Plumbers, fitters and cycle mechanics often have to hold one of two nuts locked against each other, or the narrow flats of a fitting close to a wall. An ordinary adjustable wrench is too thick to get in, and a set of thin fixed spanners is heavy and never complete. They need one adjustable wrench with slim jaws and a wide opening for its length.

It is set with the thumb of the hand that holds it, and it must keep its setting between strokes without a separate lock. The user should be able to read the nut's size off the tool. It lives in a tool roll, gets wet, oily and dropped, and is pulled hard with a bare or gloved hand.

The maker is a mid-sized hand-tool firm. In house or at regular suppliers it has moulding, presswork, machining, casting, forging, sintering, wire forming, heat treatment, grinding, plating and other finishing.

| Need | Target or limit |
|---|---|
| Hexagons taken | any from 10 to 36 mm across flats (M6 to M24, ISO 272) |
| Jaw thickness beside a neighbouring nut | 5 mm at most |
| Working torque | 40 N m on hexagons of 24 to 36 mm; below 24 mm, in proportion to the size |
| Hand pull at 40 N m | 300 N at most |
| Handle swing needed to move a hexagon on | 35° at most |
| Setting from 36 to 10 mm | 10 s at most |
| Gripping faces out of parallel through play | 0.2 mm at most over their length |
| Size read off the tool | to 1 mm |
| Length | 250 mm at most |
| Mass | 400 g at most |
| Works cost | 9 euros at most |
| Volume | 30,000 a year |

**Design reasoning**

## What the hexagon does to the jaws

A hexagon spreads the jaws by pressing on opposite ends of two flats. A 24 mm hexagon has flats 13.9 mm long. I size for 48 N m, a fifth above the target: 48 / 0.0139 = 3.45 kN on average. The hand's pull of about 300 N makes that 3.3 kN on one jaw and 3.6 kN on the other. On a 36 mm hexagon, with flats of 20.8 mm, the outer corner gets about 2.2 kN. Below 24 mm the torque falls with the size, so the force stays at 3.3 to 3.4 kN.

## Thin blades on a thick head

A head under 5 mm thick all over cannot hold a stout guide for the sliding jaw. So only the blades are thin, at 4.5 mm, and they step up to a head 12.2 mm thick at its front.

The blades stay thin for 23 mm from the tip, more than the 20.8 mm flat of the largest hexagon. A neighbouring nut of the same size, however it is turned, overhangs the gripping faces only along that length, so it clears the step. Smaller nuts are held a little out from the throat.

The blades lie flush with the head's lower face. That face slopes 6°, so with the blades flat on a surface the swell of the grip stands about 12 mm off it.

The fixed jaw has the slimmer blade. With a 36 mm hexagon against the step, its worst section is 5.8 mm deep: 2.2 kN × 5.1 mm / (4.5 × 5.8² / 6) = 445 MPa. Hardened 42CrMo4 yields at about 1250 MPa.

The head is set at 15° to the handle. Turned over, the wrench takes the hexagon 30° further on. Close to a wall only the flush face fits against it, so there the swing is 60°.

## Choices weighed

| Question | Taken | Weighed, and why it loses |
|---|---|---|
| Setting the jaw | one-start worm on a rack | Spring catch in notches: leaves play between notches. Two-start worm: halves the turns, but needs friction of 0.14 to hold, which oiled steel may not give |
| Frame blank | forging | 15 mm plate: much of it would be milled away at the blades and the 8 mm neck |
| Handle | slender steel tang in a thick grip | Bare steel 8 mm thick: 260 N / (85 × 8 mm) = 0.38 N/mm² on the palm, against 0.15 at 21 mm |
| Fixing the grip | moulded on | Pushed-on sleeve: needs a tang machined to fit, which the cost aim rules out |

## A worm that stays where the thumb leaves it

The worm has a lead of 3.95 mm, so 36 to 10 mm takes 26 / 3.95 = 6.6 turns. Its lead angle is 6.7°. Friction on the flanks and the thrust face together holds it down to a coefficient of about 0.07: 0.118 × 5.35 / (1.06 × 5.35 + 3.1). A small spring presses the worm against the wall that takes the jaw's thrust, with 5 N. It removes the end play and adds drag between strokes.

The crest is 13.2 mm across and stands 2.4 mm out of the neck on both faces, where the thumb reaches it. Three teeth share 3.3 kN on a 24 mm hexagon and two share 2.2 kN on a 36 mm one: 1.1 kN each.

The last rack tooth is 0.6 mm taller. It runs in a deeper track in the thread, and the track's blind end stops the jaw at 39 mm, so it cannot fall out.

## Keeping the sliding jaw square

The slide is 7.2 mm thick in a 7.3 mm guide, and its web 3.5 mm in a 3.6 mm slot. The outer corner of a 24 mm hexagon tips the jaw with 3.3 kN × (21 + 11) mm = 106 N m. The jaw's shoulder on the head's front and the slide's far end on the guide's lips take this over 34 mm, with about 3.1 kN each. Beside a neighbouring nut the same hexagon can stand out at the step, which governs: 3.3 kN × (25 + 11) mm = 119 N m, or 3.5 kN each. Each lip has about 1 mm of flat, so the corner radii and chamfers there are kept to 0.5 mm or less. On the guide's lips the jaw has 0.08 mm of play. Under load, this play over 34 mm puts the 28 mm gripping face 0.07 mm out of parallel. Beyond 28 mm of opening the last tooth has left the guide's back wall, so the unloaded jaw can rock the other way over only 13 mm: 0.08 × 28 / 13 = 0.17 mm. The 0.1 mm that slide and web have in their thickness would give 0.22 mm here, which is too much.

## Pieces, materials and processes

| Piece | Material | Process | What it asks of the shape |
|---|---|---|---|
| Frame | 42CrMo4 | forged, broached, drilled, milled, hardened, phosphated, ground | flat parting plane, 5° draft, guide right through for the broach |
| Sliding jaw | 42CrMo4 | forged, broached, milled, rack cut, hardened, phosphated, ground | rack open at both sides |
| Worm | C45 | turned, knurled, threaded, drilled, hardened, blackened | chamfered ends where the thread runs out |
| Worm pin | 42CrMo4 | cold headed, slotted, thread rolled, hardened, blackened | modest step from shank to M5 |
| Worm spring | spring steel | coiled, stress relieved, blackened | closed ends |
| Grip core | PP | moulded round the tang | steel end left out for the mould to hold |
| Grip skin | TPE | moulded over the core | shallow grooves, parting round the middle |

Whether forging dies and two moulds pay for themselves at 30,000 a year has to be costed. The tang stays as forged; it swells from a waist towards its end, so the grip cannot pull off. Spring and pin are made to drawing from wire; only oil and thread locker are bought ready.

## Putting it together

1. Mould the core onto the finished frame, then the skin.
2. Oil the guide and slide the jaw in from the open side.
3. Put the spring in the worm, squeeze it and lay both in the window.
4. Pass the pin through from the head's edge and screw it home with thread locker.
5. Run the jaw through its travel and check the scale's zero.

## Against the brief

| Target | Verdict |
|---|---|
| 10 to 36 mm | met: 0 to 39 mm |
| Jaw 5 mm | met: 4.5 mm |
| 40 N m | to be tested, above all at the jaw tips, the guide's lips and the window's corners |
| Pull 300 N | met: 40 / 0.153 m = 260 N, palm centred 45 mm from the end |
| Swing 35° | missed close to a wall: 60°, as the wrench cannot be turned over there; 30° elsewhere. Turning it over there needs a head thin on both faces, too thin for the guide: ask the buyer before release whether 60° will do |
| Setting 10 s | to be tested: 6.6 turns |
| Parallel 0.2 mm | to be tested: 0.17 mm unloaded beyond 28 mm of opening, 0.07 mm under load. Play on the guide's lips may be 0.09 mm at most, 0.09 × 28 / 13 = 0.19 mm, so the 0.08 mm may take closer broaching |
| Read to 1 mm | met: ticks every 1 mm, longer at 5 and 10, pointer on the jaw. The tens must be counted, as the model has no figures yet: add them before release |
| 250 mm | met: 221 mm along the handle |
| 400 g | met: about 340 g |
| 9 euros | not costed: pieces, tools and assembly must be priced before release; served by the as-forged tang, lower faces that are only ground, the C45 worm and the moulded-on grip |
| Wet, oil, drops | not shown: the ground faces are bare steel and need oil or a finish after grinding, the TPE must be a grade that stands oil, and drops are to be tested |

Weak spots:
- A 24 mm hexagon held at the very tip of the fixed jaw brings it to about yield at the sizing load: 3.3 kN × 2.6 mm / (4.5 × 3² / 6) = 1270 MPa. Hexagons belong deep in the jaws, but this stays open: deepen the tip, or ask the buyer whether an instruction is enough.
- The wrench would not bear the 180 N m proof torque that ISO 6787 asks of a full-thickness wrench. A jaw or worm that snaps throws the hand against the work, so before release samples must be overloaded to failure, and tempered softer if they break before they bend, at some cost in strength; the jaw tips must then still pass at 40 N m. The buyer must also say whether a wrench below that standard can be sold.
- Nearly closed, one tooth carries everything. No listed hexagon is that small, but a hard pull on thin sheet could damage the worm, so the instructions must warn against it.
- Only 1.65 mm of steel separates the pin's M5 thread from the guide.
- Play lets the sliding jaw's tip move about 0.4 mm up or down.
- Below 5 mm of opening, the slide's end stands up to 5 mm out of the head.
- The core is up to 5.1 mm thick under its panels and may sink there.
- The frame's cut edges need deburring by hand.

design.py (build123d, millimetres) builds the pieces and their assembly, and ends with product, the parts list, where each made piece names the folder of its shop programs. Its other words: bodies: what moves as one, the first standing still; joins: how the copies of a body hold; joints: a tree, each at 0 in the pose drawn; holds_by: the pair that keeps a setting, or hand, or load; stops: copies that meet at the end of a range; couples: gears, screws, belts and cables; springs: their two ends; order: each copy with the way it comes from, and how far; show: about six seconds of the product at work; yearly: how many are made in a year; spec: the ratings, loads, sizes and flows of such a product.

FILE: design.py
from functools import cache
from math import asin, atan2, cos, degrees, pi, radians, sin, tan

from build123d import *


# Head: x = 0 is its front, y = 0 the fixed gripping face, z = 0 the parting plane
OPENING = 39  # takes hexagons to M24, 36 across flats (ISO 272)
HEAD_T, TAPER = 12.2, 6  # thickness at the front; slope of each ground face
BLADE_T, TIP_X = 4.5, -34.6  # the blades lie flush with the lower face
STEP_X, STEP_R = -8.5, 2.3
THROAT, THROAT_R = 5.5, 3.3
RIDGE_X, NECK_X, NECK_T, WEB_T = 9.5, 14.8, 8.4, 4.4
DRAFT, EDGE_R = 5, 1.2
FACE_STOCK, UNDER_STOCK, STOCK = 1.2, 0.45, 1.8  # on the forgings; they are located by the lower face, which is only ground
SCALE_Y, TICK_DEPTH, TICK_ANGLE = -12.5, 0.15, 60
TICKS = [(SCALE_Y - mm, 3.3 if mm % 10 == 0 else 2.6 if mm % 5 == 0 else 2) for mm in range(OPENING + 1)]  # place, length
POINTER_L, POINTER_W, POINTER_DEPTH = 2.3, 1.5, 0.15

# Keyhole guide with flat shoulders and a round back; the play comes off the sliding jaw
GUIDE_X, GUIDE_H, SLOT_H = 4.6, 7.3, 3.6  # x of the shoulders
PLAY, LIP_PLAY = 0.05, 0.04  # a side; closer on the lips, to keep the gripping faces parallel
GUIDE_R, LIP_CHAMFER, SLIDE_CHAMFER = 0.5, 0.3, 0.4  # small, to leave 1.1 of flat on each shoulder against the jaw's tipping
BACK_R, WEB_R = 3, 0.38  # the slide's back; the web's roots
SLIDE_X, SLIDE_H, WEB_H = GUIDE_X + LIP_PLAY, GUIDE_H - 2 * PLAY, SLOT_H - 2 * PLAY
SLOT_END_Y, SLOT_END_R = 7.5, 1.6  # the slot's slanted end in the fixed jaw has a round floor
SHOULDER = 6.9  # the sliding jaw's chamfer
GUSSET_Y, SLIDE_END_Y = 5, 14.5  # where its web's slanted edge crosses x = 0; the slide's square end

# Worm and rack: one start, left hand, lead angle 6.7 degrees; thread and thrust face together lock it
MODULE, FLANK, BACKLASH, TIP_GAP = 1.25, 20, 0.15, 0.2
WORM_X, WORM_D, END_PLAY, END_ANGLE = 16.3, 13.2, 0.3, 30  # both ends of the thread are chamfered to its root
WINDOW_X, WINDOW_Y, WINDOW_R = (9.4, 23.7), (-32.5, -15), (2.5, 1)  # the larger corners lie in the loaded cheeks
PITCH_D = WORM_D - 2 * MODULE
ROOT_D = 9.2  # stub teeth: they leave a stout wall round the pin, in the worm and behind the guide
LEAD_ANGLE = degrees(asin(MODULE / PITCH_D))
LEAD = pi * MODULE / cos(radians(LEAD_ANGLE))
WORM_L, PITCH_X, RACK_X = WINDOW_Y[1] - WINDOW_Y[0] - END_PLAY, WORM_X - PITCH_D / 2, WORM_X - ROOT_D / 2 - TIP_GAP
KNURL_COUNT, KNURL_DEPTH = 52, 0.3  # straight knurl on the crest, pitch 0.8 (DIN 82)
# Opening stop: the last tooth stands above the others and runs in a track in the thread's root, whose blind end it meets
STOP_Y, STOP_X, TRACK_D, STOP_ANGLE = 13, RACK_X + 0.6, 8, 19.5  # the tooth's middle and tip; how far round the worm it touches
STOP_Z = STOP_Y - OPENING - WINDOW_Y[0]  # its place along the worm when fully open
TRACK_Z = STOP_Z - LEAD * STOP_ANGLE / 360
GAPS_Y = [STOP_Y + (0.5 - k) * LEAD for k in range(10)]

# Worm pin and spring
BORE_D, PIN_D, TAP_D, THREAD_D, THREAD_PITCH = 4, 3.9, 4.2, 5, 0.8  # reamed bores; M5 (ISO 261)
PIN_L, PIN_THREAD_L, DRIVER_W, DRIVER_DEPTH = 36, 6, 0.9, 1.5  # the slot takes a 0.8 x 4 screwdriver (ISO 2380)
PIN_TIP_D, PIN_TIP_L, BORE_CHAMFER = 2.5, 1.2, 0.3  # lead-ins
HOLE_END_Y, TAPPED_Y, TAP_HOLE_Y, POINT_ANGLE = -11.5, -39.5, -37, 118
PIN_TIP_Y = HOLE_END_Y + (BORE_D - PIN_TIP_D) / 2 / tan(radians(POINT_ANGLE / 2))  # the tip seats in the drill's cone
SEAT_D, SEAT_DEPTH = 5.2, 4
SPRING_D, SPRING_WIRE, SPRING_COILS, SPRING_FREE, SPRING_L = 5, 0.5, 3, 6.5, SEAT_DEPTH + END_PLAY  # presses with 5 N

# Handle: x runs along it
HANDLE_Y, HEAD_ANGLE = -18, 15
HANDLE = Pos(0, HANDLE_Y) * Rot(0, 0, -HEAD_ANGLE)
RECESS_W, RECESS_END = 7.8, 84
# The grip is moulded onto the tang, which swells both ways from a waist and so holds it
WAIST_X, WAIST_W, WAIST_T, TANG_END, TANG_W, TANG_T = 76, 16, 7.2, 180, 18, 9.4

GRIP_X, GRIP_END, SLANT, FRONT_R, END_R, END_DRAFT, FULLNESS = 65, 183, 25, 3, 4, 6, 3.5
GRIP_ROWS = [(54, 12, 7.7), (76, 12, 7.9), (98, 12.8, 8.5), (120, 14.4, 9.3), (142, 15.8, 10), (164, 16.4, 10.2), (175, 16.1, 10.2), (185, 14.8, 9.8)]  # x, half width, half height
COLLAR_L, COLLAR_W, COLLAR_T, SEAM = 0.5, 19.6, 8.8, 0.15  # the lip round the neck; the bead of the parting line
FIELD = [(74.5, 2.1, 2), (91, 7.2, 60), (140, 12.2, 400), (179.5, 12.3, 7)]  # one side
FIELD_RISE, FIELD_FADE = 0.9, 0.35  # its step at the nose; the angle at which that dies away
DIMPLE_ROW, DIMPLE_COUNT = [(87, 2.6), (116, 7.2), (146, 8.8), (175, 9.2)], 16
DIMPLES = [*((83.5 + 5.9 * k, 0) for k in range(5)), *((178.3, 5.4 * k) for k in (-1, 0, 1))]
DIMPLE_R, DIMPLE_DEPTH = 2.2, 0.3
GROOVE_W, GROOVE_DEPTH, GROOVE_FADE = 2.2, 0.65, (-0.3, 0.7, 1, 1, 1, 0.7, -0.3)
GROOVES = [*((69.7 + 4 * k, 4.2 + 0.68 * k, SLANT) for k in range(11)), *((164.5 + 4.2 * k, 12.8, 0) for k in range(3))]  # x, inner end, slant
PANEL_X, PANEL_W, PANEL_R, PANEL_Z, PANEL_SLOPE = (111.5, 175), (11, 13), (5.3, 2), 8.8, 0.8
PANEL = Plane((PANEL_X[0], 0, PANEL_Z)).rotated((0, -PANEL_SLOPE, 0))
PIT, PIT_R, PIT_DEPTH = (53.5, -2.5), 4.5, 0.5
SKIN_T = (1.8, 1.8, 2, 2.4, 2.8, 3, 3, 2.8)  # at each row: the core follows the grip's swell
CORE_ROWS = [(x, w - skin, h - skin) for (x, w, h), skin in zip(GRIP_ROWS, SKIN_T)]
CORE_X, CORE_END, PANEL_LAP, MOULD_DRAFT = 69, 178, 0.3, 2  # the tang's end stands out of the core, for the mould to hold


def slope(angle):
    return tan(radians(angle))


def both_sides(corners):
    return [*((x, -y, r) for x, y, r in corners), *reversed(corners)]


def face_z(x):
    return HEAD_T / 2 + x * slope(TAPER)


def groove_width(diameter):
    return LEAD / 2 + (diameter - PITCH_D) * slope(FLANK)


def on_handle(x, y, radius=0):
    place = (HANDLE * Pos(x, y)).position
    return place.X, place.Y, radius


FACE = Plane((0, 0, face_z(0))).rotated((0, -TAPER, 0))
BLADE = Plane((0, 0, BLADE_T / cos(radians(TAPER)) - face_z(0))).rotated((0, TAPER, 0))
STEP = BLADE.to_local_coords(Vector(STEP_X, 0, face_z(STEP_X)))

# Outlines: corners as x, y, radius
FRAME_OUTLINE = [
    (TIP_X, -STOCK, 1.7), (-6.3, -STOCK, 3), (-STOCK, -6.3, 3), (-STOCK, -59, 2.2), (6, -56.6, 20), on_handle(41.5, -9.3, 50), on_handle(67, -9, 20),
    on_handle(WAIST_X + 4, -WAIST_W / 2, 20), on_handle(TANG_END, -TANG_W / 2, 4), on_handle(TANG_END, TANG_W / 2, 4), on_handle(WAIST_X - 4, WAIST_W / 2, 20),
    on_handle(58, 9.1, 50), (33.5, -14.2, 62), (6.5, 15, 15), (-12.3, 14.2, 40), (TIP_X, 1.5, 1.7)]
JAW_OUTLINE = [
    (TIP_X, STOCK, 1.7), (TIP_X, -2, 1.7), (-18.2, -14.4, 60), (6.5, -21, 30), (STOP_X + FACE_STOCK, -21, 2),
    (STOP_X + FACE_STOCK, SLIDE_END_Y + STOCK, 2), (3, SLIDE_END_Y + STOCK, 3), (-6, STOCK, 3)]
JAW_EDGE = [(-40, 0, 0), (-GUSSET_Y, 0, THROAT_R), (1, GUSSET_Y + 1, 12), (SLIDE_X - 1, SLIDE_END_Y, 0), (15, SLIDE_END_Y, 0)]
JAW_SHOULDER = [(-SHOULDER - 3, 3), (-LIP_PLAY, LIP_PLAY - SHOULDER), (-LIP_PLAY, -30)]
POINTER = [(-0.2, SCALE_Y), (-POINTER_L, SCALE_Y + POINTER_W / 2), (-POINTER_L, SCALE_Y - POINTER_W / 2)]
RECESS_OUTLINE = [
    (23, -31.5, 0), on_handle(46, -RECESS_W / 2, 80), on_handle(RECESS_END, -RECESS_W / 2, 3),
    on_handle(RECESS_END, RECESS_W / 2, 3), on_handle(47, RECESS_W / 2, 80), (23, -16.6, 0)]
THROAT_OUTLINE = [(-40, 0, 0), (-40, -65, 0), (0, -65, 0), (0, -THROAT, THROAT_R), (-THROAT, 0, THROAT_R)]
GUIDE_SECTION = both_sides([
    (-0.6, SLOT_H / 2 + LIP_CHAMFER, 0), (0, SLOT_H / 2 + LIP_CHAMFER, 0), (LIP_CHAMFER, SLOT_H / 2, 0), (GUIDE_X - LIP_CHAMFER, SLOT_H / 2, 0),
    (GUIDE_X, SLOT_H / 2 + LIP_CHAMFER, 0), (GUIDE_X, GUIDE_H / 2, GUIDE_R), (STOP_X + PLAY, GUIDE_H / 2, BACK_R + PLAY)])
SLIDE_SECTION = both_sides([(SLIDE_X, SLIDE_H / 2 - SLIDE_CHAMFER, 0), (SLIDE_X + SLIDE_CHAMFER, SLIDE_H / 2, 0), (STOP_X, SLIDE_H / 2, BACK_R)])
WINDOW_MID_Y, WINDOW_L = sum(WINDOW_Y) / 2, WINDOW_Y[1] - WINDOW_Y[0]
WINDOW_OUTLINE = [(x, WINDOW_MID_Y + y, r) for x, y, r in both_sides([(x, WINDOW_L / 2, r) for x, r in zip(WINDOW_X, WINDOW_R)])]
PIERCED_X = (12.3, WINDOW_X[1] - STOCK)  # the window as forged leaves the guide's drill in solid metal
WINDOW_RIM = {  # height: one side of the sloping rim, about the window's middle line
    1.4: [(13, 3, 1), (16, 6.2, 2), (23.3, 6.2, 1)],
    9: [(5.4, 8.2, 2), (13.1, 13.8, 2), (32, 13.8, 1)]}

# Side lines of the forgings, from the tip to the head's front: x, z, radius
UPPER_DIE = [(-40, 3.7, 0), (STEP_X - 5.2, 1.7, 3), (STEP_X - 1.9, face_z(STEP_X - 1.9) + FACE_STOCK, 2)]  # the step to the blade is forged
LOWER_DIE = [(-40, face_z(-40) + UNDER_STOCK, 0)]

# Turned profiles
END_D = TRACK_D - 0.1
CHAMFER_L = (WORM_D - END_D) / 2 * slope(END_ANGLE)
WORM_PROFILE = [  # diameter, z: thrust face, crest, spring seat, bore
    (BORE_D + 2 * BORE_CHAMFER, 0), (END_D, 0), (WORM_D, CHAMFER_L), (WORM_D, WORM_L - CHAMFER_L), (END_D, WORM_L),
    (SEAT_D, WORM_L), (SEAT_D, WORM_L - SEAT_DEPTH), (BORE_D, WORM_L - SEAT_DEPTH), (BORE_D, BORE_CHAMFER)]
PIN_PROFILE = [  # radius, z: threaded end, shank, tip
    (0, 0), (THREAD_D / 2 - 0.4, 0), (THREAD_D / 2, 0.4), (THREAD_D / 2, PIN_THREAD_L), (PIN_D / 2, PIN_THREAD_L + 0.8),
    (PIN_D / 2, PIN_L - PIN_TIP_L), (PIN_TIP_D / 2, PIN_L), (0, PIN_L)]


def outline(corners):
    """A face from corners with their radii."""
    with BuildSketch() as sketch:
        with BuildLine():
            FilletPolyline([c[:2] for c in corners], radius=[c[2] for c in corners], close=True)
        make_face()
    face = sketch.face()
    return face if face.normal_at().Z > 0 else -face


def drafted(plan, top, draft=DRAFT, edge_r=EDGE_R):
    """What lies above a parting at z = 0: its plan, with draft, under the side line top, with rounded edges."""
    with BuildPart() as body:
        extrude(outline(plan), 9, taper=draft)
        with BuildSketch(Plane.XZ):
            add(outline([*top, (top[-1][0], 12, 0), (top[0][0], 12, 0)]))
        extrude(amount=100, both=True, mode=Mode.SUBTRACT)
        upper = [e for f in body.faces() if f.normal_at().Z > 0.5 for e in f.edges()]
        fillet([e for e in upper if upper.count(e) == 1], edge_r)
    return body.part


def forged(plan, ridge_x, behind):
    """Both halves of a forging; behind is the side line that they share beyond the head's ridge."""
    with BuildPart() as body:
        add(drafted(plan, [*LOWER_DIE, (ridge_x + 0.9, face_z(ridge_x + 0.9) + UNDER_STOCK, 2), *behind]))
        mirror(about=Plane.XY, mode=Mode.REPLACE)
        add(drafted(plan, [*UPPER_DIE, (ridge_x, face_z(ridge_x) + FACE_STOCK, 2), *behind]))
    return body.part


@cache
def recess():
    """The sunken panels of the neck."""
    with BuildPart() as pocket:
        with BuildSketch(Plane.XY.offset(WEB_T / 2)):
            add(outline(RECESS_OUTLINE))
        extrude(amount=4, taper=-40)
        fillet(pocket.faces().sort_by(Axis.Z)[0].edges().sort_by(Axis.X)[1:], 2)
        mirror(about=Plane.XY)
    return pocket.part


@cache
def jaw_relief():
    """What is taken off both jaws: the two ground faces and the step down to the blade."""
    with BuildPart() as relief:
        with Locations(FACE):
            Box(120, 200, 5, align=(Align.CENTER, Align.CENTER, Align.MIN))
        mirror(about=Plane.XY)
        with BuildSketch(Plane(BLADE.origin, BLADE.x_dir, (0, -1, 0))):
            add(outline([(-50, 0, 0), (STEP.X, 0, STEP_R), (STEP.X, 8, 0), (-50, 8, 0)]))
        extrude(amount=100, both=True)
    return relief.part


@cache
def frame_forging():
    with BuildPart() as rim:
        for z, side in WINDOW_RIM.items():
            with BuildSketch(Plane((0, WINDOW_MID_Y, z))):
                add(outline(both_sides(side)))
        loft(ruled=True)
        with BuildSketch(Plane((0, WINDOW_MID_Y, 0))):
            add(outline(both_sides([(x, WINDOW_L / 2 - STOCK, 2) for x in PIERCED_X])))
        extrude(amount=7, taper=-7)
        mirror(about=Plane.XY)
    with BuildPart() as forging:
        add(forged(FRAME_OUTLINE, RIDGE_X, [(NECK_X, NECK_T / 2, 8), (WAIST_X, WAIST_T / 2, 200), (TANG_END, TANG_T / 2, 0)]))
        add(recess(), mode=Mode.SUBTRACT)
        add(rim.part, mode=Mode.SUBTRACT)
    return forging.part


def make_frame():
    with BuildPart() as frame:
        add(frame_forging())
        add(jaw_relief(), mode=Mode.SUBTRACT)
        with BuildSketch():  # throat and window
            add(outline(THROAT_OUTLINE))
            add(outline(WINDOW_OUTLINE))
        extrude(amount=10, both=True, mode=Mode.SUBTRACT)
        with BuildSketch(Plane.XZ):  # the guide runs right through
            add(outline(GUIDE_SECTION))
        extrude(amount=70, both=True, mode=Mode.SUBTRACT)
        with BuildSketch(Plane((0, SLOT_END_Y, 0), x_dir=(1, -1, 0), z_dir=(-1, -1, 0))):
            RectangleRounded(14, SLOT_H, SLOT_END_R, align=(Align.MIN, Align.CENTER))
        extrude(amount=16, mode=Mode.SUBTRACT)
        with BuildSketch():  # pin hole
            point = HOLE_END_Y + BORE_D / 2 / slope(POINT_ANGLE / 2)
            hole = [(0, -60), (THREAD_D, -60), (THREAD_D, TAPPED_Y), (TAP_D, TAPPED_Y), (TAP_D, TAP_HOLE_Y), (BORE_D, TAP_HOLE_Y), (BORE_D, HOLE_END_Y), (0, point)]
            Polygon([(WORM_X + d / 2, y) for d, y in hole], align=None)
        revolve(axis=Axis((WORM_X, 0, 0), (0, 1, 0)), mode=Mode.SUBTRACT)
        half = 2 * TICK_DEPTH * slope(TICK_ANGLE / 2)
        for length in {length for _, length in TICKS}:
            with BuildSketch(Plane(FACE.from_local_coords((length, 0, 0)), (0, 1, 0), FACE.x_dir)):
                with Locations([(y, 0) for y, long in TICKS if long == length]):
                    Polygon((0, -TICK_DEPTH), (half, TICK_DEPTH), (-half, TICK_DEPTH), align=None)
            extrude(amount=-length - 1, mode=Mode.SUBTRACT)
    return frame.part


@cache
def jaw_forging():
    slide_z = SLIDE_H / 2 + FACE_STOCK
    return forged(JAW_OUTLINE, 1, [(4.5, slide_z, 3), (20, slide_z, 0)])


def make_sliding_jaw():
    """y = 0 is its gripping face."""
    with BuildPart() as gap:
        with BuildSketch():
            half, depth = (pi * MODULE / 2 + BACKLASH) / 2, 1.25 * MODULE
            flank = [(x, half + x * slope(FLANK)) for x in (-depth, STOP_X - PITCH_X + 0.1)]
            Polygon(*((x, -y) for x, y in flank), *reversed(flank), align=None)
        extrude(amount=6, both=True)
    with BuildPart() as channels:  # leave the web
        with BuildSketch(Plane.XY.offset(WEB_H / 2)):
            Polygon(*JAW_SHOULDER, (SLIDE_X, -30), (SLIDE_X, 20), (JAW_SHOULDER[0][0], 20), align=None)
        extrude(amount=10)
        fillet(channels.faces().sort_by(Axis.Z)[0].edges(), WEB_R)
        mirror(about=Plane.XY)
    with BuildPart() as back:  # leaves the slide, with a flat along the tips of all teeth but the last
        with BuildSketch(Plane.XZ):
            add(outline(both_sides([(SLIDE_X, 10, 0), (20, 10, 0)])))
            add(outline(SLIDE_SECTION), mode=Mode.SUBTRACT)
        extrude(amount=30, both=True)
        with Locations((RACK_X, GAPS_Y[1])):
            Box(2, 40, 10, align=(Align.MIN, Align.MAX, Align.CENTER))
    with BuildPart() as jaw:
        add(jaw_forging())
        add(jaw_relief(), mode=Mode.SUBTRACT)
        with BuildSketch():
            add(outline([*JAW_EDGE, (15, 20, 0), (-40, 20, 0)]))
        extrude(amount=10, both=True, mode=Mode.SUBTRACT)
        add(channels.part, mode=Mode.SUBTRACT)
        add(back.part, mode=Mode.SUBTRACT)
        with Locations([(PITCH_X, y) for y in GAPS_Y]):
            add(gap.part, rotation=(LEAD_ANGLE, 0, 0), mode=Mode.SUBTRACT)
        with BuildSketch(FACE):
            Polygon(*POINTER, align=None)
        extrude(amount=-POINTER_DEPTH, taper=TICK_ANGLE / 2, mode=Mode.SUBTRACT)
    return jaw.part


def thread_turn(floor_d):
    """One turn of the worm's groove."""
    groove = [(d / 2, side * groove_width(d) / 2) for d, side in ((floor_d, -1), (WORM_D + 0.6, -1), (WORM_D + 0.6, 1), (floor_d, 1))]
    with BuildPart() as turn:
        with BuildLine():
            Helix(LEAD, LEAD, PITCH_D / 2, lefthand=True)
        with BuildSketch(Plane.XZ):
            Polygon(*groove, align=None)
        sweep(is_frenet=True)
    return turn.part


def make_worm():
    """z = 0 is the thrust face; the rack lies toward +x."""
    plain, track = thread_turn(ROOT_D), thread_turn(TRACK_D)
    with BuildPart() as worm:
        with BuildSketch(Plane.XZ):
            Polygon([(d / 2, z) for d, z in WORM_PROFILE], align=None)
        revolve(axis=Axis.Z)
        for k in range(-2, 4):
            with Locations(Pos(0, 0, TRACK_Z + k * LEAD) * Rot(0, 0, STOP_ANGLE)):
                add(plain if k < 0 else track, mode=Mode.SUBTRACT)
        with BuildSketch():
            with PolarLocations(WORM_D / 2, KNURL_COUNT):
                Polygon((-KNURL_DEPTH, 0), (0.05, -KNURL_DEPTH), (0.05, KNURL_DEPTH), align=None)
        extrude(amount=WORM_L, mode=Mode.SUBTRACT)
    return worm.part


def make_worm_pin():
    with BuildPart() as pin:
        with BuildSketch(Plane.XZ):
            Polygon(*PIN_PROFILE, align=None)
        revolve(axis=Axis.Z)
        Box(2 * THREAD_D, DRIVER_W, 2 * DRIVER_DEPTH, mode=Mode.SUBTRACT)
    return pin.part


def make_worm_spring():
    with BuildPart() as spring:
        with BuildSketch():
            Circle(SPRING_D / 2)
            Circle(SPRING_D / 2 - SPRING_WIRE, mode=Mode.SUBTRACT)
        extrude(amount=SPRING_L)
    return spring.part


def panel(grow=0):
    x0, x1 = -grow, PANEL_X[1] - PANEL_X[0] + grow
    (w0, w1), (r0, r1) = (w / 2 + grow for w in PANEL_W), (r + grow for r in PANEL_R)
    return outline([(x0, -w0, r0), (x1 - 0.8, -w1, r1), (x1 + 0.3, 0, 20), (x1 - 0.8, w1, r1), (x0, w0, r0)])


def slanted(x, half_width=25, radius=0):
    """Two corners on a line that is slanted like the grip's front."""
    return [(x - y * slope(SLANT), y, radius) for y in (half_width, -half_width)]


def swell(rows, plan):
    """The upper half of a rounded, nearly square body through rows, with its ends cut to plan."""
    with BuildSketch() as section:
        with BuildLine():
            rays = [radians(15 * k) for k in range(13)]
            reach = [(abs(cos(a)) ** FULLNESS + sin(a) ** FULLNESS) ** (-1 / FULLNESS) for a in rays]
            lean = slope(MOULD_DRAFT)
            Spline([(r * cos(a) * (1 - lean * r * sin(a)), r * sin(a)) for a, r in zip(rays, reach)], tangents=[(-lean, 1), (-lean, -1)])
            Line((-1, 0), (1, 0))
        make_face()
    sections = [Plane.YZ.offset(x) * section.face().transform_geometry(Matrix([[w, 0, 0, 0], [0, h, 0, 0], [0, 0, 1, 0]])) for x, w, h in rows]
    with BuildPart() as body:
        loft(sections)
        extrude(outline(plan), 12, taper=END_DRAFT, mode=Mode.INTERSECT)
    return body.part

def tang():
    """The frame as it lies in the grip's moulds."""
    return HANDLE.inverse() * frame_forging()

@cache
def core_half():
    """The upper half of the core's outside, with the boss that shows as a panel."""
    with BuildPart() as boss:
        for depth in (0, 4):
            with BuildSketch(PANEL.offset(-depth)):
                add(panel(PANEL_LAP + depth * slope(MOULD_DRAFT)))
        loft(ruled=True)
        with Locations(PANEL * Pos(*PIT, PIT_R - PIT_DEPTH)):
            Sphere(PIT_R, rotation=(0, -90, 0), mode=Mode.SUBTRACT)
    with BuildPart() as half:
        add(swell(CORE_ROWS, [*slanted(CORE_X), (CORE_END, -25, 0), (CORE_END, 25, 0)]))
        add(boss.part)
    return half.part


def make_grip_core():
    with BuildPart() as core:
        add(core_half())
        add(tang(), mode=Mode.SUBTRACT)
        mirror(about=Plane.XY)
    return core.part


def surface(body, origin, way):
    """Where a line from inside leaves the body, and the normal there."""
    return max(body.find_intersection_points(Axis(origin, way)), key=lambda hit: hit[0].dot(Vector(way)))


@cache
def grip_body(grow=0):
    """The upper half of the plain grip: slanted front, bowed end."""
    end = GRIP_END + grow
    with BuildPart() as body:
        add(swell([(x, w + grow, h) for x, w, h in GRIP_ROWS], [*slanted(GRIP_X - grow), (end - 7, -25, 0), (end + 4, 0, 43), (end - 7, 25, 0)]))
        ends = body.edges().filter_by(lambda e: e.center().Z > 5).sort_by(Axis.X)
        fillet([ends[0]], FRONT_R)
        fillet(body.edges().filter_by(lambda e: e.center().Z > 0.5 and e.center().X > GRIP_END - 10 and e.length > 20), END_R)
    return body.part


@cache
def field():
    """The raised, pointed field on the grip's face."""
    with BuildPart() as raised:
        with BuildSketch(Plane.XY.offset(3)):
            add(outline(both_sides(FIELD)))
        extrude(amount=10)
        add(Pos(FIELD[0][0], 0, FIELD_RISE) * Rot(0, FIELD_FADE, 0) * Pos(-FIELD[0][0], 0) * grip_body(), mode=Mode.INTERSECT)
    return raised.part


def groove(x, inner, slant, side):
    """A groove that wraps one long corner of the grip and fades at both ends."""
    first, last = atan2(surface(grip_body(), (x, side * inner, 1), (0, 0, 1))[0].Z, inner), radians(4)
    across, count = Vector(-slope(slant), 1, 0) * side, len(GROOVE_FADE)
    ways = [across * cos(a) + Vector(0, 0, sin(a)) for a in (first + (last - first) * k / (count - 1) for k in range(count))]
    places = [surface(grip_body(), (x, 0, 0), way)[0] for way in ways]
    sections = []
    for shift in (-GROOVE_W / 2, 0, GROOVE_W / 2):
        floor = [p + Vector(shift, 0, 0) + way.normalized() * (0.15 if shift else -GROOVE_DEPTH * share) for p, way, share in zip(places, ways, GROOVE_FADE)]
        clear = [floor[-1], *(Vector(x + shift, 0, 0) + ways[k] * 30 for k in (-1, 0)), floor[0]]
        sections.append(Face(Wire([Edge.make_spline(floor, parameters=list(range(count))), *Wire.make_polygon(clear, close=False).edges()])))
    with BuildPart() as cutter:
        loft(sections)
    return cutter.part


@cache
def grip_half():
    """The upper half of the grip with its field, collar, seam, dimples, grooves and panel window."""
    with BuildLine():
        row = Spline(DIMPLE_ROW)
    places = [*DIMPLES, *((p.X, side * p.Y) for p in (row @ (k / (DIMPLE_COUNT - 1)) for k in range(DIMPLE_COUNT)) for side in (1, -1))]
    hits = [surface(field(), (x, y, 4), (0, 0, 1)) for x, y in places]
    with BuildPart() as seam:
        add(grip_body(SEAM))
        split(bisect_by=Plane.XY.offset(SEAM), keep=Keep.BOTTOM)
    with BuildPart() as half:
        add(grip_body())
        add(field())
        add(seam.part)
        collar = [*slanted(GRIP_X - COLLAR_L, COLLAR_W / 2, 0.8), *slanted(GRIP_X + 3, COLLAR_W / 2, 0.8)[::-1]]
        add(drafted(collar, [(50, COLLAR_T / 2, 0), (80, COLLAR_T / 2, 0)], MOULD_DRAFT, 0.5))
        add([groove(*row, side) for row in GROOVES for side in (1, -1)], mode=Mode.SUBTRACT)
        with Locations([place + normal * (DIMPLE_R - DIMPLE_DEPTH) for place, normal in hits]):
            Sphere(DIMPLE_R, rotation=(0, -90, 0), mode=Mode.SUBTRACT)
        with BuildSketch(PANEL.offset(-0.8)):
            add(panel(-0.15))
        extrude(amount=4, taper=-10, mode=Mode.SUBTRACT)
    return half.part


def make_grip_skin():
    with BuildPart() as skin:
        add(grip_half())
        add(core_half(), mode=Mode.SUBTRACT)
        add(tang(), mode=Mode.SUBTRACT)
        mirror(about=Plane.XY)  # the lower face is like the upper
    return skin.part


POSE = Pos(0, 0, 6.97) * Rot(0, -1.44, 0)
PIN_AXIS = POSE * Pos(WORM_X, 0, 0) * Rot(-90, 0, 0)


def on_pin(y):
    return list((PIN_AXIS * Pos(0, 0, y)).position)


if __name__ == "__main__":
    assembly = Compound(children=[
        POSE * make_frame(),  # Frame-1
        POSE * Pos(0, -OPENING, 0) * make_sliding_jaw(),  # Sliding jaw-1
        PIN_AXIS * Pos(0, 0, WINDOW_Y[0]) * Rot(0, 0, 180) * make_worm(),  # Worm-1
        PIN_AXIS * Pos(0, 0, PIN_TIP_Y - PIN_L) * make_worm_pin(),  # Worm pin-1
        PIN_AXIS * Pos(0, 0, WINDOW_Y[1] - SPRING_L) * make_worm_spring(),  # Worm spring-1
        POSE * HANDLE * make_grip_core(),  # Grip core-1
        POSE * HANDLE * make_grip_skin(),  # Grip skin-1
    ])

TURNS = 360 * OPENING / LEAD
product = {
    "name": "Wide-jaw adjustable wrench with slim jaws",
    "yearly": 30000,
    "pieces": {
        "Frame": {"folder": "frame", "material": "alloy steel 42CrMo4", "finish": "blackened steel",
                  "threads": [{"male": False, "d": THREAD_D, "pitch": THREAD_PITCH, "from": [WORM_X, -50, 0], "to": [WORM_X, TAPPED_Y, 0]}]},
        "Sliding jaw": {"folder": "sliding_jaw", "material": "alloy steel 42CrMo4", "finish": "blackened steel"},
        "Worm": {"folder": "worm", "material": "steel C45", "finish": "blackened steel"},
        "Worm pin": {"folder": "worm_pin", "material": "alloy steel 42CrMo4", "finish": "blackened steel",
                     "threads": [{"male": True, "d": THREAD_D, "pitch": THREAD_PITCH, "from": [0, 0, 0], "to": [0, 0, PIN_THREAD_L]}]},
        "Worm spring": {"folder": "worm_spring", "material": "spring steel", "finish": "blackened steel"},
        "Grip core": {"folder": "grip_core", "material": "PP", "finish": "#ffe100 plastic"},
        "Grip skin": {"folder": "grip_skin", "material": "TPE", "finish": "black rubber"},
    },
    "bodies": {"frame": ["Frame-1"], "worm": ["Worm-1"], "jaw": ["Sliding jaw-1"]},
    "joins": [["Grip core-1", "Frame-1", "overmould"], ["Grip skin-1", "Grip core-1", "overmould"],
              ["Worm pin-1", "Frame-1", "glue"]],  # the glue is thread locker on the M5 thread
    "joints": [
        {"name": "worm", "type": "hinge", "on": "frame", "moves": "worm", "at": on_pin(WINDOW_MID_Y), "axis": [0, 1, 0],
         "range": [0, TURNS], "holds_by": ["Worm-1", "Frame-1"]},
        {"name": "jaw", "type": "slide", "on": "frame", "moves": "jaw", "at": list((POSE * Pos((SLIDE_X + STOP_X) / 2, -OPENING, 0)).position), "axis": [0, 1, 0],
         "range": [0, OPENING]},
    ],
    "couples": [{"follows": "jaw", "drive": "worm", "ratio": LEAD / 360, "left": True, "between": ["Sliding jaw-1", "Worm-1"]}],
    "stops": [{"joint": "jaw", "at": OPENING, "between": ["Sliding jaw-1", "Frame-1"]}, {"joint": "jaw", "at": 0, "between": ["Sliding jaw-1", "Worm-1"]}],
    "springs": [{"copy": "Worm spring-1", "from": ["worm", on_pin(WINDOW_Y[1] - SPRING_L)], "to": ["frame", on_pin(WINDOW_Y[1])]}],
    "order": [
        {"put": ["Frame-1"]},
        {"put": ["Grip core-1"], "from": [0, 0, 1], "travel": 30},  # core and skin are moulded on
        {"put": ["Grip skin-1"], "from": [0, 0, 1], "travel": 30},
        {"put": ["Sliding jaw-1"], "from": [0, -1, 0], "travel": 40},
        {"group": "worm", "steps": [{"put": ["Worm-1"]}, {"put": ["Worm spring-1"], "from": [0, 1, 0], "travel": 10}]},
        {"put": ["@worm"], "path": [[0.7, 0, 0], [0, 0, 20]]},
        {"put": ["Worm pin-1"], "from": [0, -1, 0], "travel": 50},
    ],
    "spec": {
        "size": [216, None, None], "grams": 335,
        "work": [{"drive": "worm", "by": "finger", "out": "jaw", "travel": OPENING}],
        "loads": [
            {"on": "Frame-1", "newtons": 3600, "way": [0, 1, 0], "at": list((POSE * Pos(-7, 0, -1.6)).position)},
            {"on": "Sliding jaw-1", "newtons": 3300, "way": [0, -1, 0], "at": list((POSE * Pos(-21, -OPENING, -1.6)).position)},
            {"on": "Grip skin-1", "newtons": 300, "way": [0, -1, 0], "at": list((POSE * HANDLE * Pos(152, 0)).position)}]},
    "show": [{"move": {"worm": TURNS}, "seconds": 3}, {"move": {"worm": 0}, "seconds": 3}],
}
